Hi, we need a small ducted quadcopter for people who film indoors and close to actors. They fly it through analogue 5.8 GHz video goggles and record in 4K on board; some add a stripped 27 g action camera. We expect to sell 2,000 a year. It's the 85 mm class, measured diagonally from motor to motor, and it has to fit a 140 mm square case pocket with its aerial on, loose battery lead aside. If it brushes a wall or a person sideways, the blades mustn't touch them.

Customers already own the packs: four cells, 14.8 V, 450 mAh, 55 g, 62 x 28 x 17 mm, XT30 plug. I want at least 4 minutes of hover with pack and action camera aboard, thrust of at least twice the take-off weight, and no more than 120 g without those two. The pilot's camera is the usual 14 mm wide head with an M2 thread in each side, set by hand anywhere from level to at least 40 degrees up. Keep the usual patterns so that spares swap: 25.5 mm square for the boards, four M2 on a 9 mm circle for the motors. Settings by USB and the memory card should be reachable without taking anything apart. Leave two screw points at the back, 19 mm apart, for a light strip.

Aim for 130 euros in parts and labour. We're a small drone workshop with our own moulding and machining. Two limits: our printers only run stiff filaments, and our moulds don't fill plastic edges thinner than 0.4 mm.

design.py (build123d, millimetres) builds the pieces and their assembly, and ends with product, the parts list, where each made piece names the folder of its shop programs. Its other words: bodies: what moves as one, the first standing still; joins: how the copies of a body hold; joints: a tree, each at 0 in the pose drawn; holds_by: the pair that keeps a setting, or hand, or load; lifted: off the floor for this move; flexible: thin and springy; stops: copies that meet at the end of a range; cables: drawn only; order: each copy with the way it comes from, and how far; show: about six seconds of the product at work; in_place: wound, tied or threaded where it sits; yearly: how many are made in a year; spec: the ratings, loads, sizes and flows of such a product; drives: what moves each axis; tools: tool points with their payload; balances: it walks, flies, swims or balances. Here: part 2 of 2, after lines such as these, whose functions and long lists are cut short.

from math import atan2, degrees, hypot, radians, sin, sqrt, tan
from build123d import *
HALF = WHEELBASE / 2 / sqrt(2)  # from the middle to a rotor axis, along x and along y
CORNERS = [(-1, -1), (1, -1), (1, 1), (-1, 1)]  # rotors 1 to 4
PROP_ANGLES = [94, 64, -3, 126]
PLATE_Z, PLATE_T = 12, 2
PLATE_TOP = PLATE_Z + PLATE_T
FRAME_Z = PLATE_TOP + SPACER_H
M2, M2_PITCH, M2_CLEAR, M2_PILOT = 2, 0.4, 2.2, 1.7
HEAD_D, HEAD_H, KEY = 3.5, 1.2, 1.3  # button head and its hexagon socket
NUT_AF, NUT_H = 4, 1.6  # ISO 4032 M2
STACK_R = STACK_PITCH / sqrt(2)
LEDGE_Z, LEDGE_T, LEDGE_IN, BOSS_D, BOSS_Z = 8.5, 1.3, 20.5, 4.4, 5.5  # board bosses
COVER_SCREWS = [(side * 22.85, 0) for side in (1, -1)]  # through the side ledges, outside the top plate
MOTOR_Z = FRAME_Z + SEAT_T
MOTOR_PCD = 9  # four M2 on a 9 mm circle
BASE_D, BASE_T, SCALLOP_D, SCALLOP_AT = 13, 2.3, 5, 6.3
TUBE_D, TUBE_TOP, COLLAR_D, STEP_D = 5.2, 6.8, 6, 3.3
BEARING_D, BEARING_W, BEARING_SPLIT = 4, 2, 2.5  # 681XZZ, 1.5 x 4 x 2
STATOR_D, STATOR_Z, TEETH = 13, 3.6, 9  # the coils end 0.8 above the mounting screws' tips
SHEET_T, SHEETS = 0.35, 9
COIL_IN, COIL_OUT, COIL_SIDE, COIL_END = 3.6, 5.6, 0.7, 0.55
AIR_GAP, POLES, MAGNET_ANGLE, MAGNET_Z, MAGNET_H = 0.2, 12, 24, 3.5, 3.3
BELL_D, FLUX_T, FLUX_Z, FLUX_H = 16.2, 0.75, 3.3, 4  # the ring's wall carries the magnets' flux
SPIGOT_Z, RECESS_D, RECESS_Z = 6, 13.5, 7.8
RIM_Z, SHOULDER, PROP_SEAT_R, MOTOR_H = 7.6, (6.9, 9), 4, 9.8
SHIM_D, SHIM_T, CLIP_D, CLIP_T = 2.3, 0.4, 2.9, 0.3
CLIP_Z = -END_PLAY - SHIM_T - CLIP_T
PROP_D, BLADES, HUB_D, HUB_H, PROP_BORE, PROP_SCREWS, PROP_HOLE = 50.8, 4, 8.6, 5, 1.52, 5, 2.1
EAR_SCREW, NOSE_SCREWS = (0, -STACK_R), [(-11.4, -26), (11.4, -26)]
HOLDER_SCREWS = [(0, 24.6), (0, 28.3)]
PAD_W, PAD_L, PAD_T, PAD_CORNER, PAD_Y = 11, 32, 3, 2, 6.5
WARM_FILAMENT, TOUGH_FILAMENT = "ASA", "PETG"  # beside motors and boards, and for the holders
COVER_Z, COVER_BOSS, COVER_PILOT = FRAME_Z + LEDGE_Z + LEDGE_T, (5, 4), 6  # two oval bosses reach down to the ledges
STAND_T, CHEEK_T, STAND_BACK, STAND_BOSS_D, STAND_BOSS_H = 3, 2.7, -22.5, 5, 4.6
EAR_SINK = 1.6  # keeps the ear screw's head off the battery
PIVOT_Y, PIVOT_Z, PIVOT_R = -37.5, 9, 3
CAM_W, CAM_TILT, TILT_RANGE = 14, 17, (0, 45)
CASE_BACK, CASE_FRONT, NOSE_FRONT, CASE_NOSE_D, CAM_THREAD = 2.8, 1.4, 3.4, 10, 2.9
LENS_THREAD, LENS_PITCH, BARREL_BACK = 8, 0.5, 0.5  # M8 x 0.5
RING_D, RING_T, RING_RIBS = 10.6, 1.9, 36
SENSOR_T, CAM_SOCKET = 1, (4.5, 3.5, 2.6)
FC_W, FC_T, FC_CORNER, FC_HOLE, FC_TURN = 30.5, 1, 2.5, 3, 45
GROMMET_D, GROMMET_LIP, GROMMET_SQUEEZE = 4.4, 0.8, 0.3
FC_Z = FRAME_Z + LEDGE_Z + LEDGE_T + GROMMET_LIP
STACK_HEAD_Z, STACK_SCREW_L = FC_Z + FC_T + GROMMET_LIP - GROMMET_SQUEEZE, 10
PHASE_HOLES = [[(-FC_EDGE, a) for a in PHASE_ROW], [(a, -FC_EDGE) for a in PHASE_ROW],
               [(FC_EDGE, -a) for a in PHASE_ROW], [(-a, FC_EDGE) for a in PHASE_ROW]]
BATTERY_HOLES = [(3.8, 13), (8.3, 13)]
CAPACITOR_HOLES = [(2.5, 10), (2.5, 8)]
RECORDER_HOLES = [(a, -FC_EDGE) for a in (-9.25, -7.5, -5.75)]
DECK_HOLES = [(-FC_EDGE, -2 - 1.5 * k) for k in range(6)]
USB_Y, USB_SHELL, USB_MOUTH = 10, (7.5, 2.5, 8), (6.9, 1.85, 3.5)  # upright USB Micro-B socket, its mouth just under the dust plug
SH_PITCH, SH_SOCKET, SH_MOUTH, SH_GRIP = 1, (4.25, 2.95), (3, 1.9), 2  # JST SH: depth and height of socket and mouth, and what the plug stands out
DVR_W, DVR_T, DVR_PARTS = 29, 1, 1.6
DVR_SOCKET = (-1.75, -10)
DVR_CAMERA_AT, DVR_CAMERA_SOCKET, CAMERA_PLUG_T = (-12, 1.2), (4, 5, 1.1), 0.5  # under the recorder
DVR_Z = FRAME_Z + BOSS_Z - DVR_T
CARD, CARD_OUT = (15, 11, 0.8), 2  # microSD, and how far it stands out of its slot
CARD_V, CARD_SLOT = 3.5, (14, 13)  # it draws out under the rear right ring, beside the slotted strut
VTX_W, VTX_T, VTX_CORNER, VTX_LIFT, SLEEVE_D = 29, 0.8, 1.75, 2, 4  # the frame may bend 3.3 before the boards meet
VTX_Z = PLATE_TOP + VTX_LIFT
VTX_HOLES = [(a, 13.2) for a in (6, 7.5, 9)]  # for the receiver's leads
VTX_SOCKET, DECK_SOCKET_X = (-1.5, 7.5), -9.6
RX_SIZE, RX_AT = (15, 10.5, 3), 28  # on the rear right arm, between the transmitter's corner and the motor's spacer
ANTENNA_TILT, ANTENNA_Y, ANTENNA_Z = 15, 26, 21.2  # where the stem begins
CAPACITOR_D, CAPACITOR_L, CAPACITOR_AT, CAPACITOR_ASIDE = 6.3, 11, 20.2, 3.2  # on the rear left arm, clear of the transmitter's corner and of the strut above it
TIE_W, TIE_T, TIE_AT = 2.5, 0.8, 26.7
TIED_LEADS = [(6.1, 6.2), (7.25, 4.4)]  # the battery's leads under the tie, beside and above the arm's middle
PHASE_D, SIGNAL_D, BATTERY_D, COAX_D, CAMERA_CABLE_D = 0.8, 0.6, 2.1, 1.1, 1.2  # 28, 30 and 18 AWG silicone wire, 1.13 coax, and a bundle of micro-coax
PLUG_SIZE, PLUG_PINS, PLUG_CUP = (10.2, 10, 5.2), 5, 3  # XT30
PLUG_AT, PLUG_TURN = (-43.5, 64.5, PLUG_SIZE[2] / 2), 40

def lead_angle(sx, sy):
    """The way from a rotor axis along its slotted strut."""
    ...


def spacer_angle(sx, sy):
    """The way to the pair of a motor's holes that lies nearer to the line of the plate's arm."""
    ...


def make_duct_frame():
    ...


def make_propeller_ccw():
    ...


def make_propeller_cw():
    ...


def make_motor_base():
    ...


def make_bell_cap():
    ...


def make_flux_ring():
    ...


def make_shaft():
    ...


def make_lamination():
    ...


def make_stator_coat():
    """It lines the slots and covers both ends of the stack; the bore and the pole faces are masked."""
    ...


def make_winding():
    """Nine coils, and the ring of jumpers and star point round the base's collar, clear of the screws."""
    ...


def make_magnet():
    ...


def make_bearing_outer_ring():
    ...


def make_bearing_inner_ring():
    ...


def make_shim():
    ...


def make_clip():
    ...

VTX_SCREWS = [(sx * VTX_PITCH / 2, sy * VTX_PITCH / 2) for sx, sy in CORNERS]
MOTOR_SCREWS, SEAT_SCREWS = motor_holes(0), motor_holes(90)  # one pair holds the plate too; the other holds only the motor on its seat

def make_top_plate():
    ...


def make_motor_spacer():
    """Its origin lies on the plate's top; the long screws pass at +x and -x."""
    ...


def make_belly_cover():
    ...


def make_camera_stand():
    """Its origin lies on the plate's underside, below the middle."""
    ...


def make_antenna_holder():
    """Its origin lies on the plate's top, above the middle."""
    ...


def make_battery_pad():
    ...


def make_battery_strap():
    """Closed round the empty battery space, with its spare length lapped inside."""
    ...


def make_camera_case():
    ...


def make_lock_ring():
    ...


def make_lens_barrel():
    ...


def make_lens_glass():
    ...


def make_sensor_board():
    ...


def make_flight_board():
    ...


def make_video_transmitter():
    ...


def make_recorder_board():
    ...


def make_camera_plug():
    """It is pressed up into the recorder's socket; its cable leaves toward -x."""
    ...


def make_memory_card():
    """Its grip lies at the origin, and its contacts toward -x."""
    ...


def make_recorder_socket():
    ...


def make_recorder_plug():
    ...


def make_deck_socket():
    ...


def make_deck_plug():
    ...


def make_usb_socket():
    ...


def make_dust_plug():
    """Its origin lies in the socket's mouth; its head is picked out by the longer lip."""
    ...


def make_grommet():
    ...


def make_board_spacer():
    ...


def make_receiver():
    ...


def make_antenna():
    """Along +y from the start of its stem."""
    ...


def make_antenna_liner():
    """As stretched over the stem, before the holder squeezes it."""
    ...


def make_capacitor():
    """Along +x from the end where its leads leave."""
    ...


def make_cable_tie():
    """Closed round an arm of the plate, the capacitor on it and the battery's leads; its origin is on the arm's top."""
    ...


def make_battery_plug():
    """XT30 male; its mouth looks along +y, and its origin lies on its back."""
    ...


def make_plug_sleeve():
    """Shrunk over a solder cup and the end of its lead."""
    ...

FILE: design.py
def make_screw(length):
    with BuildPart() as screw:
        with BuildSketch(Plane.XZ):
            with BuildLine():
                Polyline((1, HEAD_H), (0, HEAD_H), (0, -length), (M2 / 2 - 0.2, -length), (M2 / 2, 0.2 - length), (M2 / 2, 0), (HEAD_D / 2, 0), (HEAD_D / 2, 0.3))
                RadiusArc((HEAD_D / 2, 0.3), (1, HEAD_H), -1.4)
            make_face()
        revolve(axis=Axis.Z)
        with BuildSketch(Plane.XY.offset(HEAD_H)):
            RegularPolygon(KEY / 2, 6, major_radius=False)
        extrude(amount=-0.9, mode=Mode.SUBTRACT)
    return screw.part


def make_nut():
    with BuildPart() as nut:
        with BuildSketch():
            RegularPolygon(NUT_AF / 2, 6, major_radius=False)
        extrude(amount=NUT_H)
        with BuildSketch(Plane.XZ):
            Polygon((M2 / 2, 0), (NUT_AF / 2 - 0.1, 0), (NUT_AF, 1.2 * NUT_H / 2), (NUT_AF / 2 - 0.1, NUT_H), (M2 / 2, NUT_H), align=None)
        revolve(axis=Axis.Z, mode=Mode.INTERSECT)
    return nut.part


# ================================================================ places
MOTORS = [Location((sx * HALF, sy * HALF, MOTOR_Z), lead_angle(sx, sy)) for sx, sy in CORNERS]
ROTORS = [Location((sx * HALF, sy * HALF, MOTOR_Z), angle) for (sx, sy), angle in zip(CORNERS, PROP_ANGLES)]
BEARING_Z = (0, TUBE_TOP - BEARING_W)
STACK_SCREWS = [polar(STACK_R, 90 * k) for k in range(4)]
CAMERA = Pos(0, PIVOT_Y, PIVOT_Z) * Rot(CAM_TILT, 0, 0)
ANTENNA = Pos(0, ANTENNA_Y, ANTENNA_Z) * Rot(-ANTENNA_TILT, 0, 0)
PLUG = Location(PLUG_AT, PLUG_TURN)
DIAMOND = Rot(0, 0, FC_TURN)
REAR_LEFT_ARM, REAR_RIGHT_ARM = Rot(0, 0, 135), Rot(0, 0, 45)
FROM_BELOW = Rot(180, 0, 0)
RECORDER = Pos(0, 0, DVR_Z) * DIAMOND
RECORDER_SOCKET = RECORDER * Location((*DVR_SOCKET, DVR_T), 180)
CAMERA_PLUG = RECORDER * Pos(*DVR_CAMERA_AT)
DECK_SOCKET = Location((DECK_SOCKET_X, 0, VTX_Z + VTX_T), -90)
USB = Pos(0, USB_Y, FC_Z + FC_T)

if __name__ == "__main__":
    base, sheet, winding, cap, flux_ring, magnet, shaft = make_motor_base(), make_lamination(), make_winding(), make_bell_cap(), make_flux_ring(), make_magnet(), make_shaft()
    coat, outer, inner, shim, clip = make_stator_coat(), make_bearing_outer_ring(), make_bearing_inner_ring(), make_shim(), make_clip()
    cw, ccw, spacer, grommet, board_spacer, nut = make_propeller_cw(), make_propeller_ccw(), make_motor_spacer(), make_grommet(), make_board_spacer(), make_nut()
    screw = {length: make_screw(length) for length in (3.5, 5, 6, 7, 10)}
    assembly = Compound(children=[
        Pos(0, 0, FRAME_Z) * make_duct_frame(),  # Duct frame-1
        Pos(0, 0, PLATE_Z) * make_top_plate(),  # Top plate-1
        Pos(0, 0, COVER_Z) * make_belly_cover(),  # Belly cover-1
        *[Pos(x, y, FRAME_Z + LEDGE_Z) * FROM_BELOW * screw[6] for x, y in COVER_SCREWS],  # Cover screw
        *[Location((sx * HALF, sy * HALF, PLATE_TOP), spacer_angle(sx, sy)) * spacer for sx, sy in CORNERS],  # Motor spacer
        *[m * base for m in MOTORS],  # Motor base
        *[m * Pos(0, 0, STATOR_Z + k * SHEET_T) * sheet for m in MOTORS for k in range(SHEETS)],  # Stator lamination
        *[m * Pos(0, 0, STATOR_Z) * coat for m in MOTORS],  # Stator coat
        *[m * Pos(0, 0, STATOR_Z) * winding for m in MOTORS],  # Stator winding
        *[m * Pos(0, 0, z) * outer for m in MOTORS for z in BEARING_Z],  # Bearing outer ring
        *[r * Pos(0, 0, z) * inner for r in ROTORS for z in BEARING_Z],  # Bearing inner ring
        *[r * shaft for r in ROTORS],  # Motor shaft
        *[r * cap for r in ROTORS],  # Bell cap
        *[r * Pos(0, 0, FLUX_Z) * flux_ring for r in ROTORS],  # Flux ring
        *[r * Location((0, 0, MAGNET_Z), 360 * k / POLES) * magnet for r in ROTORS for k in range(POLES)],  # Rotor magnet
        *[r * Pos(0, 0, CLIP_Z + CLIP_T) * shim for r in ROTORS],  # Shim
        *[r * Pos(0, 0, CLIP_Z) * clip for r in ROTORS],  # Shaft clip
        *[Pos(x, y, PLATE_Z) * FROM_BELOW * screw[10] for x, y in MOTOR_SCREWS],  # Motor screw
        *[Pos(x, y, FRAME_Z) * FROM_BELOW * screw[3.5] for x, y in SEAT_SCREWS],  # Seat screw
        *[r * Pos(0, 0, MOTOR_H) * cw for r in ROTORS[0::2]],  # Propeller CW
        *[r * Pos(0, 0, MOTOR_H) * ccw for r in ROTORS[1::2]],  # Propeller CCW
        *[r * Pos(side * PROP_SCREWS / 2, 0, MOTOR_H + HUB_H) * screw[7] for r in ROTORS for side in (1, -1)],  # Propeller screw
        Pos(0, 0, FC_Z) * DIAMOND * make_flight_board(),  # Flight board-1
        *[Pos(x, y, FC_Z - GROMMET_LIP) * grommet for x, y in STACK_SCREWS],  # Grommet
        USB * make_usb_socket(),  # USB socket-1
        USB * Pos(0, 0, USB_SHELL[2]) * make_dust_plug(),  # Dust plug-1
        *[Pos(x, y, STACK_HEAD_Z) * screw[STACK_SCREW_L] for x, y in STACK_SCREWS],  # Stack screw
        RECORDER * make_recorder_board(),  # Recorder board-1
        RECORDER_SOCKET * make_recorder_socket(),  # Recorder socket-1
        RECORDER_SOCKET * make_recorder_plug(),  # Recorder plug-1
        CAMERA_PLUG * make_camera_plug(),  # Camera plug-1
        RECORDER * Pos(DVR_W / 2 + CARD_OUT, CARD_V, DVR_T + DVR_PARTS / 2) * make_memory_card(),  # Memory card-1
        *[Pos(x, y, DVR_Z - NUT_H) * nut for x, y in STACK_SCREWS],  # Stack nut
        Pos(0, 0, PLATE_Z) * make_camera_stand(),  # Camera stand-1
        *[Pos(x, y, PLATE_TOP) * screw[6] for x, y in NOSE_SCREWS],  # Stand screw
        Pos(*EAR_SCREW, PLATE_Z - STAND_T + EAR_SINK) * FROM_BELOW * screw[5],  # Ear screw-1
        Pos(*EAR_SCREW, PLATE_TOP) * nut,  # Nut-1
        CAMERA * make_camera_case(),  # Camera case-1
        CAMERA * make_lock_ring(),  # Lens lock ring-1
        CAMERA * make_lens_barrel(),  # Lens barrel-1
        CAMERA * make_lens_glass(),  # Lens glass-1
        CAMERA * make_sensor_board(),  # Sensor board-1
        *[CAMERA * Pos(side * (CAM_W / 2 + CHEEK_T), 0, 0) * Rot(0, side * 90, 0) * screw[5] for side in (1, -1)],  # Camera screw
        Pos(0, 0, VTX_Z) * make_video_transmitter(),  # Video transmitter-1
        *[Pos(x, y, PLATE_TOP) * board_spacer for x, y in VTX_SCREWS],  # Board spacer
        *[Pos(x, y, VTX_Z + VTX_T) * screw[7] for x, y in VTX_SCREWS],  # Transmitter screw
        *[Pos(x, y, PLATE_Z - NUT_H) * nut for x, y in VTX_SCREWS],  # Nut
        DECK_SOCKET * make_deck_socket(),  # Deck socket-1
        DECK_SOCKET * make_deck_plug(),  # Deck plug-1
        REAR_RIGHT_ARM * Pos(RX_AT, 0, PLATE_TOP) * make_receiver(),  # Receiver-1
        Pos(0, 0, PLATE_TOP) * make_antenna_holder(),  # Antenna holder-1
        *[Pos(x, y, PLATE_Z) * FROM_BELOW * screw[6] for x, y in HOLDER_SCREWS],  # Holder screw
        ANTENNA * Rot(-90, 0, 0) * make_antenna_liner(),  # Antenna liner-1
        ANTENNA * make_antenna(),  # Video antenna-1
        REAR_LEFT_ARM * Pos(CAPACITOR_AT, -CAPACITOR_ASIDE, PLATE_TOP + CAPACITOR_D / 2) * make_capacitor(),  # Capacitor-1
        REAR_LEFT_ARM * Pos(TIE_AT, 0, PLATE_TOP) * make_cable_tie(),  # Cable tie-1
        PLUG * make_battery_plug(),  # Battery plug-1
        PLUG * Pos(-PLUG_PINS / 2, 0, 0) * make_plug_sleeve(),  # Plus sleeve-1
        PLUG * Pos(PLUG_PINS / 2, 0, 0) * make_plug_sleeve(),  # Minus sleeve-1
        Pos(0, PAD_Y, PLATE_Z - PAD_T) * make_battery_pad(),  # Battery pad-1
        Location() * make_battery_strap(),  # Battery strap-1
    ])


# ================================================================ wiring
def on_board(u, v, z):
    """A place given in the axes of the flight board."""
    return (DIAMOND * Pos(u, v, z)).position


def wire(d, finish, *stations):
    """A lead through stations: each a point and the way on, or with a body's name before them."""
    through = [(s[0], s[1], s[2]) if isinstance(s[0], str) else ("frame", s[0], s[1]) for s in stations]
    return {"d": d, "finish": finish, "through": [[body, [round(c, 2) for c in Vector(at)], [round(c, 3) for c in Vector(way).normalized()]] for body, at, way in through]}


def along(place, x, y, z):
    """A direction given in the axes of a place."""
    return (place * Pos(x, y, z)).position - place.position


def inward(u, v):
    """The way from a hole at the board's edge to its middle, square to that edge."""
    return along(DIAMOND, *((-u / abs(u), 0) if abs(u) > abs(v) else (0, -v / abs(v))), 0)


def board_station(u, v, z, *way):
    return on_board(u, v, z), along(DIAMOND, *way)


def phase_lead(motor, k, hole):
    """From the winding out through the base, down through the strut's slot, along beneath it, over the recorder's edge and up into the board."""
    across, pad, inboard = k * (PHASE_D + 0.1), on_board(*hole, FC_Z), inward(*hole)
    station = lambda r, z, slope: ((motor * Pos(r, across, z)).position, along(motor, 1, 0, slope))
    rise = station(24, 1.6, 0.85)
    half_way = ((rise[0] + pad) / 2 + inboard * 0.7, pad - rise[0])
    return wire(PHASE_D, BLACK, station(COIL_IN + 1.5, 2.4, -0.15), station(10, 0.8, -0.4), station(18, -1.2, 0.1), rise, half_way, (pad, inboard * 0.2 + Vector(UP)))


def battery_lead(hole, tied, side, finish):
    """Down between ring and recorder, under the cable tie, which takes the pull off the solder, and out past the motor's spacer."""
    (u, v), (beside, above) = hole, tied
    return wire(BATTERY_D, finish, board_station(u, v, FC_Z, 0, 0.54, -1), board_station(u + 0.2, 16, DVR_Z + DVR_T, 0.1, 0.75, -1),
                board_station(beside, TIE_AT, PLATE_TOP + above, 0.03, 1, -0.05),
                board_station(beside + 0.3, CAPACITOR_AT + CAPACITOR_L + 0.3, PLATE_TOP + above, 0.15, 1, -0.35),  # past the can's end
                board_station(12.6 + 1.9 * side, 45, 12, 0.25, 1, -0.45),
                ((PLUG * Pos(side * PLUG_PINS / 2, -PLUG_CUP - 2, 0)).position, along(PLUG, 0, 1, 0)))


def capacitor_lead(hole, u, finish):
    """Between the boards, over the recorder's edge and down into the can's end."""
    return wire(PHASE_D, finish, board_station(*hole, FC_Z, -0.2, 0.5, -1), board_station(u, 13.2, 26.1, 0, 1, -0.5), board_station(u, 15.2, 22.8, 0, 0, -1),
                board_station(2 * u + 0.4, CAPACITOR_AT, PLATE_TOP + CAPACITOR_D / 2, 0.2, 1, -0.9))


def recorder_lead(k, hole, finish):
    """A loop between the boards, long enough to plug the recorder in beside its place, and to leave the flight board free on its grommets."""
    u, z, r = DVR_SOCKET[0] + k * SH_PITCH, DVR_Z + DVR_T + SH_SOCKET[1] / 2, 3.25 + k * SH_PITCH
    return wire(SIGNAL_D, finish, board_station(u, DVR_SOCKET[1] + SH_GRIP, z, 0, 1, 0), board_station(u, -2, z, 0, 1, 0), board_station(u - r, r - 2, z, -1, 0, 0),
                board_station(u - 2 * r, -2, z, 0, -1, 0), board_station(hole[0], -10.5, z, 0, -1, 0), board_station(*hole, FC_Z, 0, 0, 1))


def deck_lead(k, hole, finish):
    """Down past the recorder's edge, and over the transmitter's corner in an upright ribbon, to the plug at its left side."""
    out, v, z, y = -DVR_W / 2 - 0.7, hole[1], 20.5 - 0.65 * k, (k - 2.5) * SH_PITCH
    return wire(SIGNAL_D, finish, board_station(*hole, FC_Z, 0, 0, -1), board_station(out, v, DVR_Z + DVR_T, 0, 0, -1), board_station(out, v + 3, z, 0, 1, 0), board_station(out, 2.6, z, 0, 1, 0),
                ((-14.9 - 0.15 * k, y - 3.2, z), (0, 1, 0)), ((DECK_SOCKET_X - SH_GRIP, y, VTX_Z + VTX_T + SH_SOCKET[1] / 2), (1, 0, 0)))


def receiver_lead(hole, finish):
    x, y = hole
    return wire(SIGNAL_D, finish, ((x, y, VTX_Z + VTX_T), UP), ((x + 4, y + 3.1, VTX_Z + VTX_T + 2.6), (4, 3.1, 0)), ((x + 8, y + 6.2, PLATE_TOP + RX_SIZE[2]), DOWN))


def camera_cable():
    """Out of the socket's upper edge, which faces the plate's notch at the stop, and in an S that leaves slack for the tilt."""
    start = (CAMERA * Pos(0, CASE_BACK + SENSOR_T + CAM_SOCKET[1], CAM_W / 2 - 1.7)).position
    return wire(CAMERA_CABLE_D, BLACK, ("camera", start, along(CAMERA, 0, 1, 0)), ((-5, -27, 19.5), (-1, 0.3, 0.3)), ((-12.5, -21.5, 20.5), (-0.7, 1, 0.1)),
                ((CAMERA_PLUG * Pos(-DVR_CAMERA_SOCKET[0] / 2, 0, -DVR_CAMERA_SOCKET[2])).position, along(CAMERA_PLUG, 1, 0, 0)))


UP, DOWN = (0, 0, 1), (0, 0, -1)
RED, BLACK, YELLOW, GREEN, WHITE = "#d8404a rubber", "black rubber", "#e0c030 rubber", "#2f8f4a rubber", "white rubber"

# Rails
#   VBAT  four-cell pack on the XT30 plug, 14.8 V (17.4 V at most), 4 A in hover and 30 A at most, where the flight board holds the throttle back, by two 18 AWG leads;
#     220 uF lies across it. There is no fuse, which would drop the craft: the processor watches the pack's voltage and current, and warns the pilot
#   +5V   step-down converter on the flight board, 2 A, from the battery alone: recorder and camera 0.62 A, video transmitter 0.55 A, and the +4V5 rail
#   +4V5  by two diodes from +5V or from USB, 0.26 A: receiver 0.06 A, and the +3V3 rail
#   +3V3  regulator on the flight board, 0.5 A: processor, inertial sensor, log memory, overlay chip and the four motor controllers
# Loads and signals
#   Rotors 1 to 4: three 28 AWG leads each, 2 A in hover and about 9 A at most, from bridges of 3.2 milliohm transistors, good for 20 A; no encoder,
#     for the bridge senses the idle phase, and no brake but the bridge itself
# Camera head; recorder: 5 V, ground and composite video to the flight board, on a plug
#   Deck, on one plug: 5 V, ground, video and control for the transmitter, and 4.5 V and serial data, which it passes on to the receiver; coax to the antenna
#   The radio's arming switch, or loss of its signal, stops all four bridges; the battery's plug is the main switch
cables = [
    *[phase_lead(motor, k * sx * sy, hole) for motor, holes, (sx, sy) in zip(MOTORS, PHASE_HOLES, CORNERS) for k, hole in zip((-1, 0, 1), holes)],
    *[battery_lead(*lead) for lead in zip(BATTERY_HOLES, TIED_LEADS, (-1, 1), (RED, BLACK))],
    *[capacitor_lead(*lead) for lead in zip(CAPACITOR_HOLES, (1.9, 1), (RED, BLACK))],
    *[recorder_lead(*lead) for lead in zip((1, 0, -1), RECORDER_HOLES, (RED, BLACK, YELLOW))],
    *[deck_lead(k, *lead) for k, lead in enumerate(zip(DECK_HOLES, (WHITE, RED, GREEN, YELLOW, BLACK, RED)))],
    *[receiver_lead(*lead) for lead in zip(VTX_HOLES, (WHITE, RED, BLACK))],
    camera_cable(),
    wire(COAX_D, BLACK, (ANTENNA.position, along(ANTENNA, 0, -1, 0)), ((-0.5, 22.5, 21.7), (-0.4, -1, -0.1)), ((-2.9, 17.5, 19.6), (-0.2, -1, -0.3)), ((*VTX_SOCKET, VTX_Z + VTX_T + 1.8), (0.05, -1, 0))),
]


# ================================================================ product
def copies(name, count, first=1):
    return [f"{name}-{n}" for n in range(first, first + count)]


def of_motor(name, n, each=1):
    return copies(name, each, (n - 1) * each + 1)


def bought_screw(length, finish="blackened steel", pitch=M2_PITCH):
    """Those that go into metal have a dry locking patch; those that form their thread in a print lock themselves."""
    return {"bought": f"button head hexagon socket screw M2x{length}" + (" with nylon locking patch" if pitch > 0 else ""), "material": "steel", "finish": finish,
            "threads": [{"male": True, "d": M2, "pitch": pitch, "from": [0, 0, 0], "to": [0, 0, -length]}]}


def tapped(holes, z0, z1):
    return [{"male": False, "d": M2, "pitch": M2_PITCH, "from": [x, y, z0], "to": [x, y, z1]} for x, y in holes]


def lens_thread(male, y0, y1):
    return [{"male": male, "d": LENS_THREAD, "pitch": LENS_PITCH, "from": [0, y0, 0], "to": [0, y1, 0]}]


def put(names, way, travel):
    return {"put": [names] if isinstance(names, str) else names, "from": [round(c, 4) for c in way], "travel": travel}


NUMBERS = (1, 2, 3, 4)
PROPS = ["Propeller CW-1", "Propeller CCW-1", "Propeller CW-2", "Propeller CCW-2"]
CAMERA_PARTS = ["Camera case-1", "Lens lock ring-1", "Lens barrel-1", "Lens glass-1", "Sensor board-1"]
CAMERA_NAME = "4K camera head 14 x 14 of a split camera, 2.1 mm lens, MIPI output on a micro-coax cable with plug, 5 V 0.6 W"
RECORDER_NAME = "4K recorder board 29 x 29 of a split camera, 25.5 pattern, MIPI input, composite output, microSD slot, 5 V 2.5 W"
BEARING_NAME = "miniature ball bearing 681XZZ, 1.5 x 4 x 2"
PLUG_NAME = "XT30 male battery plug, 30 A, with shrink sleeves"
KV, CELL_VOLTS, RATED_AMPS, PEAK_AMPS = 5000, 14.8, 5, 9
TORQUE_PER_AMP = 9.55 / KV  # N m


def motor_steps(n):
    upper, lower = 2 * n, 2 * n - 1
    rotor = [{"put": [f"Bell cap-{n}"]}, put(f"Motor shaft-{n}", DOWN, 12), put(f"Flux ring-{n}", DOWN, 12), put(of_motor("Rotor magnet", n, POLES), DOWN, 12)]
    # once its glue has set, each rotor is spun on the balancer, and trimmed with a dab of putty under the cap
    return [{"group": f"rotor {n}", "steps": rotor},
            {"group": f"motor {n}", "steps": [
                {"put": [f"Motor base-{n}"]}, *[put(name, UP, 6) for name in of_motor("Stator lamination", n, SHEETS)],
                {"put": [f"Stator coat-{n}"], "in_place": "poured"}, {"put": [f"Stator winding-{n}"], "in_place": "wound"},
                put([f"Bearing outer ring-{upper}", f"Bearing inner ring-{upper}"], UP, 6), put([f"Bearing outer ring-{lower}", f"Bearing inner ring-{lower}"], DOWN, 6),
                put(f"@rotor {n}", UP, 12), put(f"Shim-{n}", DOWN, 4), put(f"Shaft clip-{n}", (*polar(-1, PROP_ANGLES[n - 1]), 0), 4)]}]


def motor_joins(n):
    return [*[[name, f"Motor base-{n}", "glue"] for name in of_motor("Stator lamination", n, SHEETS)],
            [f"Stator coat-{n}", f"Stator lamination-{n * SHEETS}", "glue"], [f"Stator winding-{n}", f"Stator coat-{n}", "tie"],
            *[[name, f"Motor base-{n}", "press"] for name in of_motor("Bearing outer ring", n, 2)],
            *[[name, f"Motor shaft-{n}", "press"] for name in of_motor("Bearing inner ring", n, 2)],
            [f"Motor shaft-{n}", f"Bell cap-{n}", "press"], [f"Flux ring-{n}", f"Bell cap-{n}", "glue"],
            *[[name, f"Flux ring-{n}", "glue"] for name in of_motor("Rotor magnet", n, POLES)],
            [f"Shaft clip-{n}", f"Motor shaft-{n}", "snap"]]


product = {
    "name": "Ducted pusher cinewhoop, 85 mm",
    "yearly": 2000,
    "pieces": {
        "Duct frame": {"folder": "duct_frame", "material": "PA6", "finish": "#262628 plastic"},  # unfilled, so that it bends in a crash
        "Top plate": {"folder": "top_plate", "material": "aluminium 7075-T6", "finish": "black anodised"},
        "Belly cover": {"folder": "belly_cover", "material": WARM_FILAMENT, "finish": "#2e2e31 plastic"},
        "Motor spacer": {"folder": "motor_spacer", "material": WARM_FILAMENT, "finish": "#222224 plastic"},
        "Camera stand": {"folder": "camera_stand", "material": TOUGH_FILAMENT, "finish": "#222224 plastic"},
        "Antenna holder": {"folder": "antenna_holder", "material": TOUGH_FILAMENT, "finish": "#222224 plastic"},
        # nylon flows into so thin a blade
        "Propeller CW": {"folder": "propeller_cw", "material": "PA6", "finish": "#17171a plastic"},
        "Propeller CCW": {"folder": "propeller_ccw", "material": "PA6", "finish": "#17171a plastic"},
        "Motor base": {"folder": "motor_base", "material": "aluminium 7075-T6", "finish": "black anodised",
                       "threads": tapped([polar(MOTOR_PCD / 2, 45 + 90 * k) for k in range(4)], 0, BASE_T)},
        "Bell cap": {"folder": "bell_cap", "material": "aluminium 7075-T6", "finish": "black anodised",
                     "threads": tapped([(side * PROP_SCREWS / 2, 0) for side in (1, -1)], MOTOR_H, RECESS_Z)},
        "Flux ring": {"folder": "flux_ring", "material": "mild steel S235", "finish": "blackened steel"},
        "Motor shaft": {"folder": "motor_shaft", "material": "stainless steel 420", "finish": "stainless steel"},
        "Stator lamination": {"folder": "stator_lamination", "material": "electrical steel M270-35A", "finish": "steel"},
        "Flight board": {"folder": "flight_board", "material": "FR4", "finish": "#1d3f8f plastic"},
        "Video transmitter": {"folder": "video_transmitter", "material": "FR4", "finish": "#202224 plastic"},
        "Battery pad": {"folder": "battery_pad", "material": "rubber", "finish": "black rubber"},
        # the maker coats and winds the stack, with bought epoxy and wire
        "Stator coat": {"bought": "epoxy resin slot insulation, class F, 0.1 thick", "material": "epoxy resin", "finish": "#2f6f4a plastic", "grams": 0.05},
        "Stator winding": {"bought": "brushless motor stator winding 1303, 9 coils of 10 turns of enamelled copper wire 0.315, class 200, in star, with its three leads, 5000 KV, 9 A",
                           "material": "copper", "finish": "copper", "grams": 1.2},
        "Rotor magnet": {"bought": "neodymium arc magnet N52SH, 3.3 x 3 x 0.63", "material": "neodymium", "finish": "nickel", "grams": 0.046},
        "Bearing outer ring": {"bought": BEARING_NAME, "material": "steel", "finish": "steel", "grams": 0.1},
        "Bearing inner ring": {"bought": BEARING_NAME, "material": "steel", "finish": "steel", "grams": 0.04},
        "Shim": {"bought": "brass shim washer 1.5 x 2.3 x 0.4", "material": "brass", "finish": "brass"},
        "Shaft clip": {"bought": "E-clip DIN 6799 for a 1.2 groove", "material": "spring steel", "finish": "blackened steel", "flexible": True},
        "Motor screw": bought_screw(10),
        "Seat screw": bought_screw(3.5),
        "Propeller screw": bought_screw(7, "nickel"),
        # an ordinary M2 screw: it forms its thread in the frame's boss, and its end takes a nut
        "Stack screw": bought_screw(STACK_SCREW_L, "nickel", -M2_PITCH) | {"threads": [
            {"male": True, "d": M2, "pitch": pitch, "from": [0, 0, round(z0, 1)], "to": [0, 0, round(z1, 1)]}
            for pitch, z0, z1 in ((-M2_PITCH, 0, DVR_Z + DVR_T - STACK_HEAD_Z), (M2_PITCH, DVR_Z + DVR_T / 2 - STACK_HEAD_Z, -STACK_SCREW_L))]},
        "Cover screw": bought_screw(6, pitch=-M2_PITCH),
        "Stand screw": bought_screw(6, pitch=-M2_PITCH),
        "Ear screw": bought_screw(5, "nickel"),

        "Camera screw": bought_screw(5),
        "Transmitter screw": bought_screw(7),
        "Holder screw": bought_screw(6, pitch=-M2_PITCH),
        "Nut": {"bought": "ISO4032 M2", "finish": "nickel"},
        "Stack nut": {"bought": "ISO4032 M2", "finish": "nickel"},
        "Board spacer": {"bought": "round spacer M2 x 2, bore 2.2, outside 4, nylon", "material": "PA6", "finish": "black plastic"},
        "Grommet": {"bought": "silicone damping grommet M2, for a 3 mm hole in a 1 mm board", "material": "silicone", "finish": "#d9822b rubber"},
        "USB socket": {"bought": "USB Micro-B socket, upright, 8 high", "material": "stainless steel 304", "finish": "nickel", "grams": 0.3},
        "Dust plug": {"bought": "silicone dust plug for a USB Micro-B socket", "material": "silicone", "finish": "#2e2e31 rubber"},
        "Recorder board": {"bought": RECORDER_NAME, "material": "FR4", "finish": "#202224 plastic", "grams": 6.4},
        "Recorder socket": {"bought": RECORDER_NAME, "material": "PA6", "finish": "#e8e6dc plastic", "grams": 0.1},
        "Recorder plug": {"bought": "JST SHR-03V-S plug with crimped leads", "material": "PA6", "finish": "#e8e6dc plastic"},
        "Deck socket": {"bought": "JST SM06B-SRSS-TB socket", "material": "PA6", "finish": "#e8e6dc plastic"},
        "Deck plug": {"bought": "JST SHR-06V-S plug with crimped leads", "material": "PA6", "finish": "#e8e6dc plastic"},
        "Camera plug": {"bought": "micro-coax plug, 0.3 pitch, on the camera head's cable", "material": "PA6", "finish": "nickel"},
        "Memory card": {"bought": "microSD card", "material": "PC", "finish": "black plastic", "grams": 0.25},
        "Camera case": {"bought": CAMERA_NAME, "material": "ABS", "finish": "#202022 plastic", "grams": 0.9,
                        "threads": [{"male": False, "d": M2, "pitch": M2_PITCH, "from": [s * CAM_W / 2, 0, 0], "to": [s * (CAM_W / 2 - CAM_THREAD), 0, 0]} for s in (1, -1)]
                        + lens_thread(False, -NOSE_FRONT, BARREL_BACK + 1)},
        "Lens lock ring": {"bought": CAMERA_NAME, "material": "aluminium", "finish": "black anodised", "grams": 0.2, "threads": lens_thread(False, -NOSE_FRONT - RING_T, -NOSE_FRONT)},
        "Lens barrel": {"bought": CAMERA_NAME, "material": "aluminium", "finish": "black anodised", "grams": 1.7, "threads": lens_thread(True, -NOSE_FRONT - RING_T - 0.3, BARREL_BACK)},
        "Lens glass": {"bought": CAMERA_NAME, "material": "glass", "finish": "#3a3350 plastic", "grams": 0.2},
        "Sensor board": {"bought": CAMERA_NAME, "material": "FR4", "finish": "#b9b79a plastic", "grams": 0.8},
        "Receiver": {"bought": "radio receiver 2.4 GHz, serial output, chip aerial, 5 V 0.3 W, in shrink sleeve", "material": "FR4", "finish": "black plastic", "grams": 1.5},
        "Video antenna": {"bought": "circular polarised antenna 5.8 GHz, 14 mm cap, with U.FL lead", "material": "PC", "finish": "#2a2a2c plastic", "grams": 2.8},
        "Antenna liner": {"bought": "silicone tube 3 x 4, 8 long", "material": "silicone", "finish": "black rubber"},
        "Capacitor": {"bought": "low-ESR electrolytic capacitor 220 uF 25 V, 6.3 x 11", "material": "aluminium", "finish": "black plastic", "grams": 0.6},
        "Cable tie": {"bought": "cable tie 2.5 x 100, nylon, 80 N", "material": "PA6", "finish": "black plastic", "flexible": True},
        "Battery plug": {"bought": PLUG_NAME, "material": "PA6", "finish": "#f2c12e plastic", "grams": 1.0},
        "Plus sleeve": {"bought": PLUG_NAME, "material": "PVC", "finish": "#d8404a plastic", "grams": 0.15},
        "Minus sleeve": {"bought": PLUG_NAME, "material": "PVC", "finish": "#303034 plastic", "grams": 0.15},
        "Battery strap": {"bought": "hook-and-loop battery strap 10 x 130", "material": "fabric", "finish": "black fabric", "grams": 1.5},
    },
    "bodies": {
        "frame": ["Duct frame-1"],
        **{f"rotor {n}": [f"Motor shaft-{n}", f"Bell cap-{n}", f"Flux ring-{n}", f"Shim-{n}", f"Shaft clip-{n}", PROPS[n - 1], *of_motor("Rotor magnet", n, POLES),
                          *of_motor("Bearing inner ring", n, 2), *of_motor("Propeller screw", n, 2)] for n in NUMBERS},
        "camera": CAMERA_PARTS + copies("Camera screw", 2),
    },
    "joins": [
        *[join for n in NUMBERS for join in motor_joins(n)],
        ["Lens glass-1", "Lens barrel-1", "glue"], ["Sensor board-1", "Camera case-1", "glue"],
        ["USB socket-1", "Flight board-1", "solder"], ["Deck socket-1", "Video transmitter-1", "solder"],
        # their contacts' springs grip plugs and card
        ["Recorder plug-1", "Recorder socket-1", "press"], ["Deck plug-1", "Deck socket-1", "press"], ["Camera plug-1", "Recorder board-1", "press"],
        ["Memory card-1", "Recorder board-1", "press"], ["Dust plug-1", "USB socket-1", "press"],
        ["Antenna liner-1", "Antenna holder-1", "press"], ["Video antenna-1", "Antenna liner-1", "press"],
        ["Receiver-1", "Top plate-1", "glue"],  # by double-sided foam tape
        ["Battery pad-1", "Top plate-1", "glue"],  # self-adhesive
        ["Cable tie-1", "Top plate-1", "tie"], ["Cable tie-1", "Capacitor-1", "tie"],
    ],
    "joints": [
        *[{"name": f"rotor {n}", "type": "hinge", "on": "frame", "moves": f"rotor {n}", "at": [sx * HALF, sy * HALF, MOTOR_Z + TUBE_TOP / 2], "axis": [0, 0, -sx * sy]}
          for n, (sx, sy) in zip(NUMBERS, CORNERS)],
        {"name": "camera tilt", "type": "hinge", "on": "frame", "moves": "camera", "at": [0, PIVOT_Y, PIVOT_Z], "axis": [1, 0, 0],
         "range": [end - CAM_TILT for end in TILT_RANGE], "holds_by": ["Camera screw-1", "Camera stand-1"], "lifted": True},
    ],
    "stops": [{"joint": "camera tilt", "at": TILT_RANGE[0] - CAM_TILT, "between": ["Sensor board-1", "Top plate-1"]}],
    "drives": [{"joint": f"rotor {n}", "by": [f"Stator winding-{n}", f"Rotor magnet-{n * POLES}"], "rated": round(RATED_AMPS * TORQUE_PER_AMP, 4),
                "peak": round(PEAK_AMPS * TORQUE_PER_AMP, 4), "speed": KV * CELL_VOLTS * 6} for n in NUMBERS],
    "tools": [{"on": "Top plate-1", "at": [0, 0, PLATE_Z - 11], "payload_kg": 0.082}],  # battery and action camera
    "balances": True,
    "cables": cables,
    "order": [
        *[step for n in NUMBERS for step in motor_steps(n)],
        {"group": "flight board", "steps": [{"put": ["Flight board-1"]}, put("USB socket-1", UP, 5), put(copies("Grommet", 4), UP, 5)]},
        {"group": "recorder", "steps": [{"put": ["Recorder board-1", "Recorder socket-1"]}, put("Recorder plug-1", along(DIAMOND, 0, 1, 0), 4)]},
        {"group": "transmitter", "steps": [{"put": ["Video transmitter-1"]}, put("Deck socket-1", UP, 5)]},
        {"group": "deck", "steps": [
            {"put": ["Top plate-1"]}, put("Camera stand-1", DOWN, 10), put(copies("Stand screw", 2), UP, 10), put("Ear screw-1", DOWN, 15), put("Nut-1", UP, 6),
            put(CAMERA_PARTS, (0, -1, 0), 20), put("Camera screw-1", (1, 0, 0), 10), put("Camera screw-2", (-1, 0, 0), 10),
            {"put": ["Battery strap-1"], "in_place": "threaded"},
            put(copies("Board spacer", 4), UP, 10), put("@transmitter", UP, 10), put(copies("Transmitter screw", 4), UP, 15), put(copies("Nut", 4, 2), DOWN, 6),
            put("Battery pad-1", DOWN, 5), put("Receiver-1", UP, 10), put("Antenna holder-1", UP, 10), put("Holder screw-1", DOWN, 10), put("Holder screw-2", DOWN, 10),
            *[put(name, (0, *polar(1, -ANTENNA_TILT)), 15) for name in ("Antenna liner-1", "Video antenna-1")]]},
        {"put": ["Duct frame-1"]},
        *[step for n in NUMBERS for step in (put(f"@motor {n}", UP, 25), put(of_motor("Seat screw", n, 2), DOWN, 8))],
        put("@flight board", UP, 15), put(copies("Stack screw", 4), UP, 15),
        # both faces of the flight board lie open: the leads of motors, battery, capacitor and both plugs go in from beneath, and are soldered on top
        put(["Battery plug-1", "Plus sleeve-1", "Minus sleeve-1"], (*polar(1, PLUG_TURN + 90), 0), 25),
        put("@recorder", DOWN, 15), put(copies("Stack nut", 4), DOWN, 6), put("Camera plug-1", DOWN, 3),  # the deck is held beside the frame for this plug
        put(copies("Motor spacer", 4), DOWN, 10), put("@deck", DOWN, 25), put(copies("Motor screw", 8), DOWN, 15),
        put("Deck plug-1", (-1, 0, 0), 5), put("Capacitor-1", UP, 25), {"put": ["Cable tie-1"], "in_place": "tied"},
        put("Belly cover-1", UP, 15), put(copies("Cover screw", 2), DOWN, 30), put("Dust plug-1", UP, 6), put("Memory card-1", along(DIAMOND, 1, 0, 0), 16),
        put(PROPS, UP, 10), put(copies("Propeller screw", 8), UP, 10),
    ],
    "show": [
        {"move": {"camera tilt": -CAM_TILT}, "seconds": 0.7},
        {"move": {"camera tilt": 8}, "seconds": 0.8},
        {"move": {f"rotor {n}": 360 for n in NUMBERS}, "seconds": 1.5},
        {"move": {f"rotor {n}": 3240 for n in NUMBERS}, "seconds": 3, "steady": True},
    ],
    "spec": {
        "grams": 103.8,
        "size": [116, None, None],
        "volts": 14.8,
        "mates": [["Flight board-1", "holes 25.5"], ["Video transmitter-1", "holes 25.5"], ["Motor base-1", "PCD 9"]],
    },
}
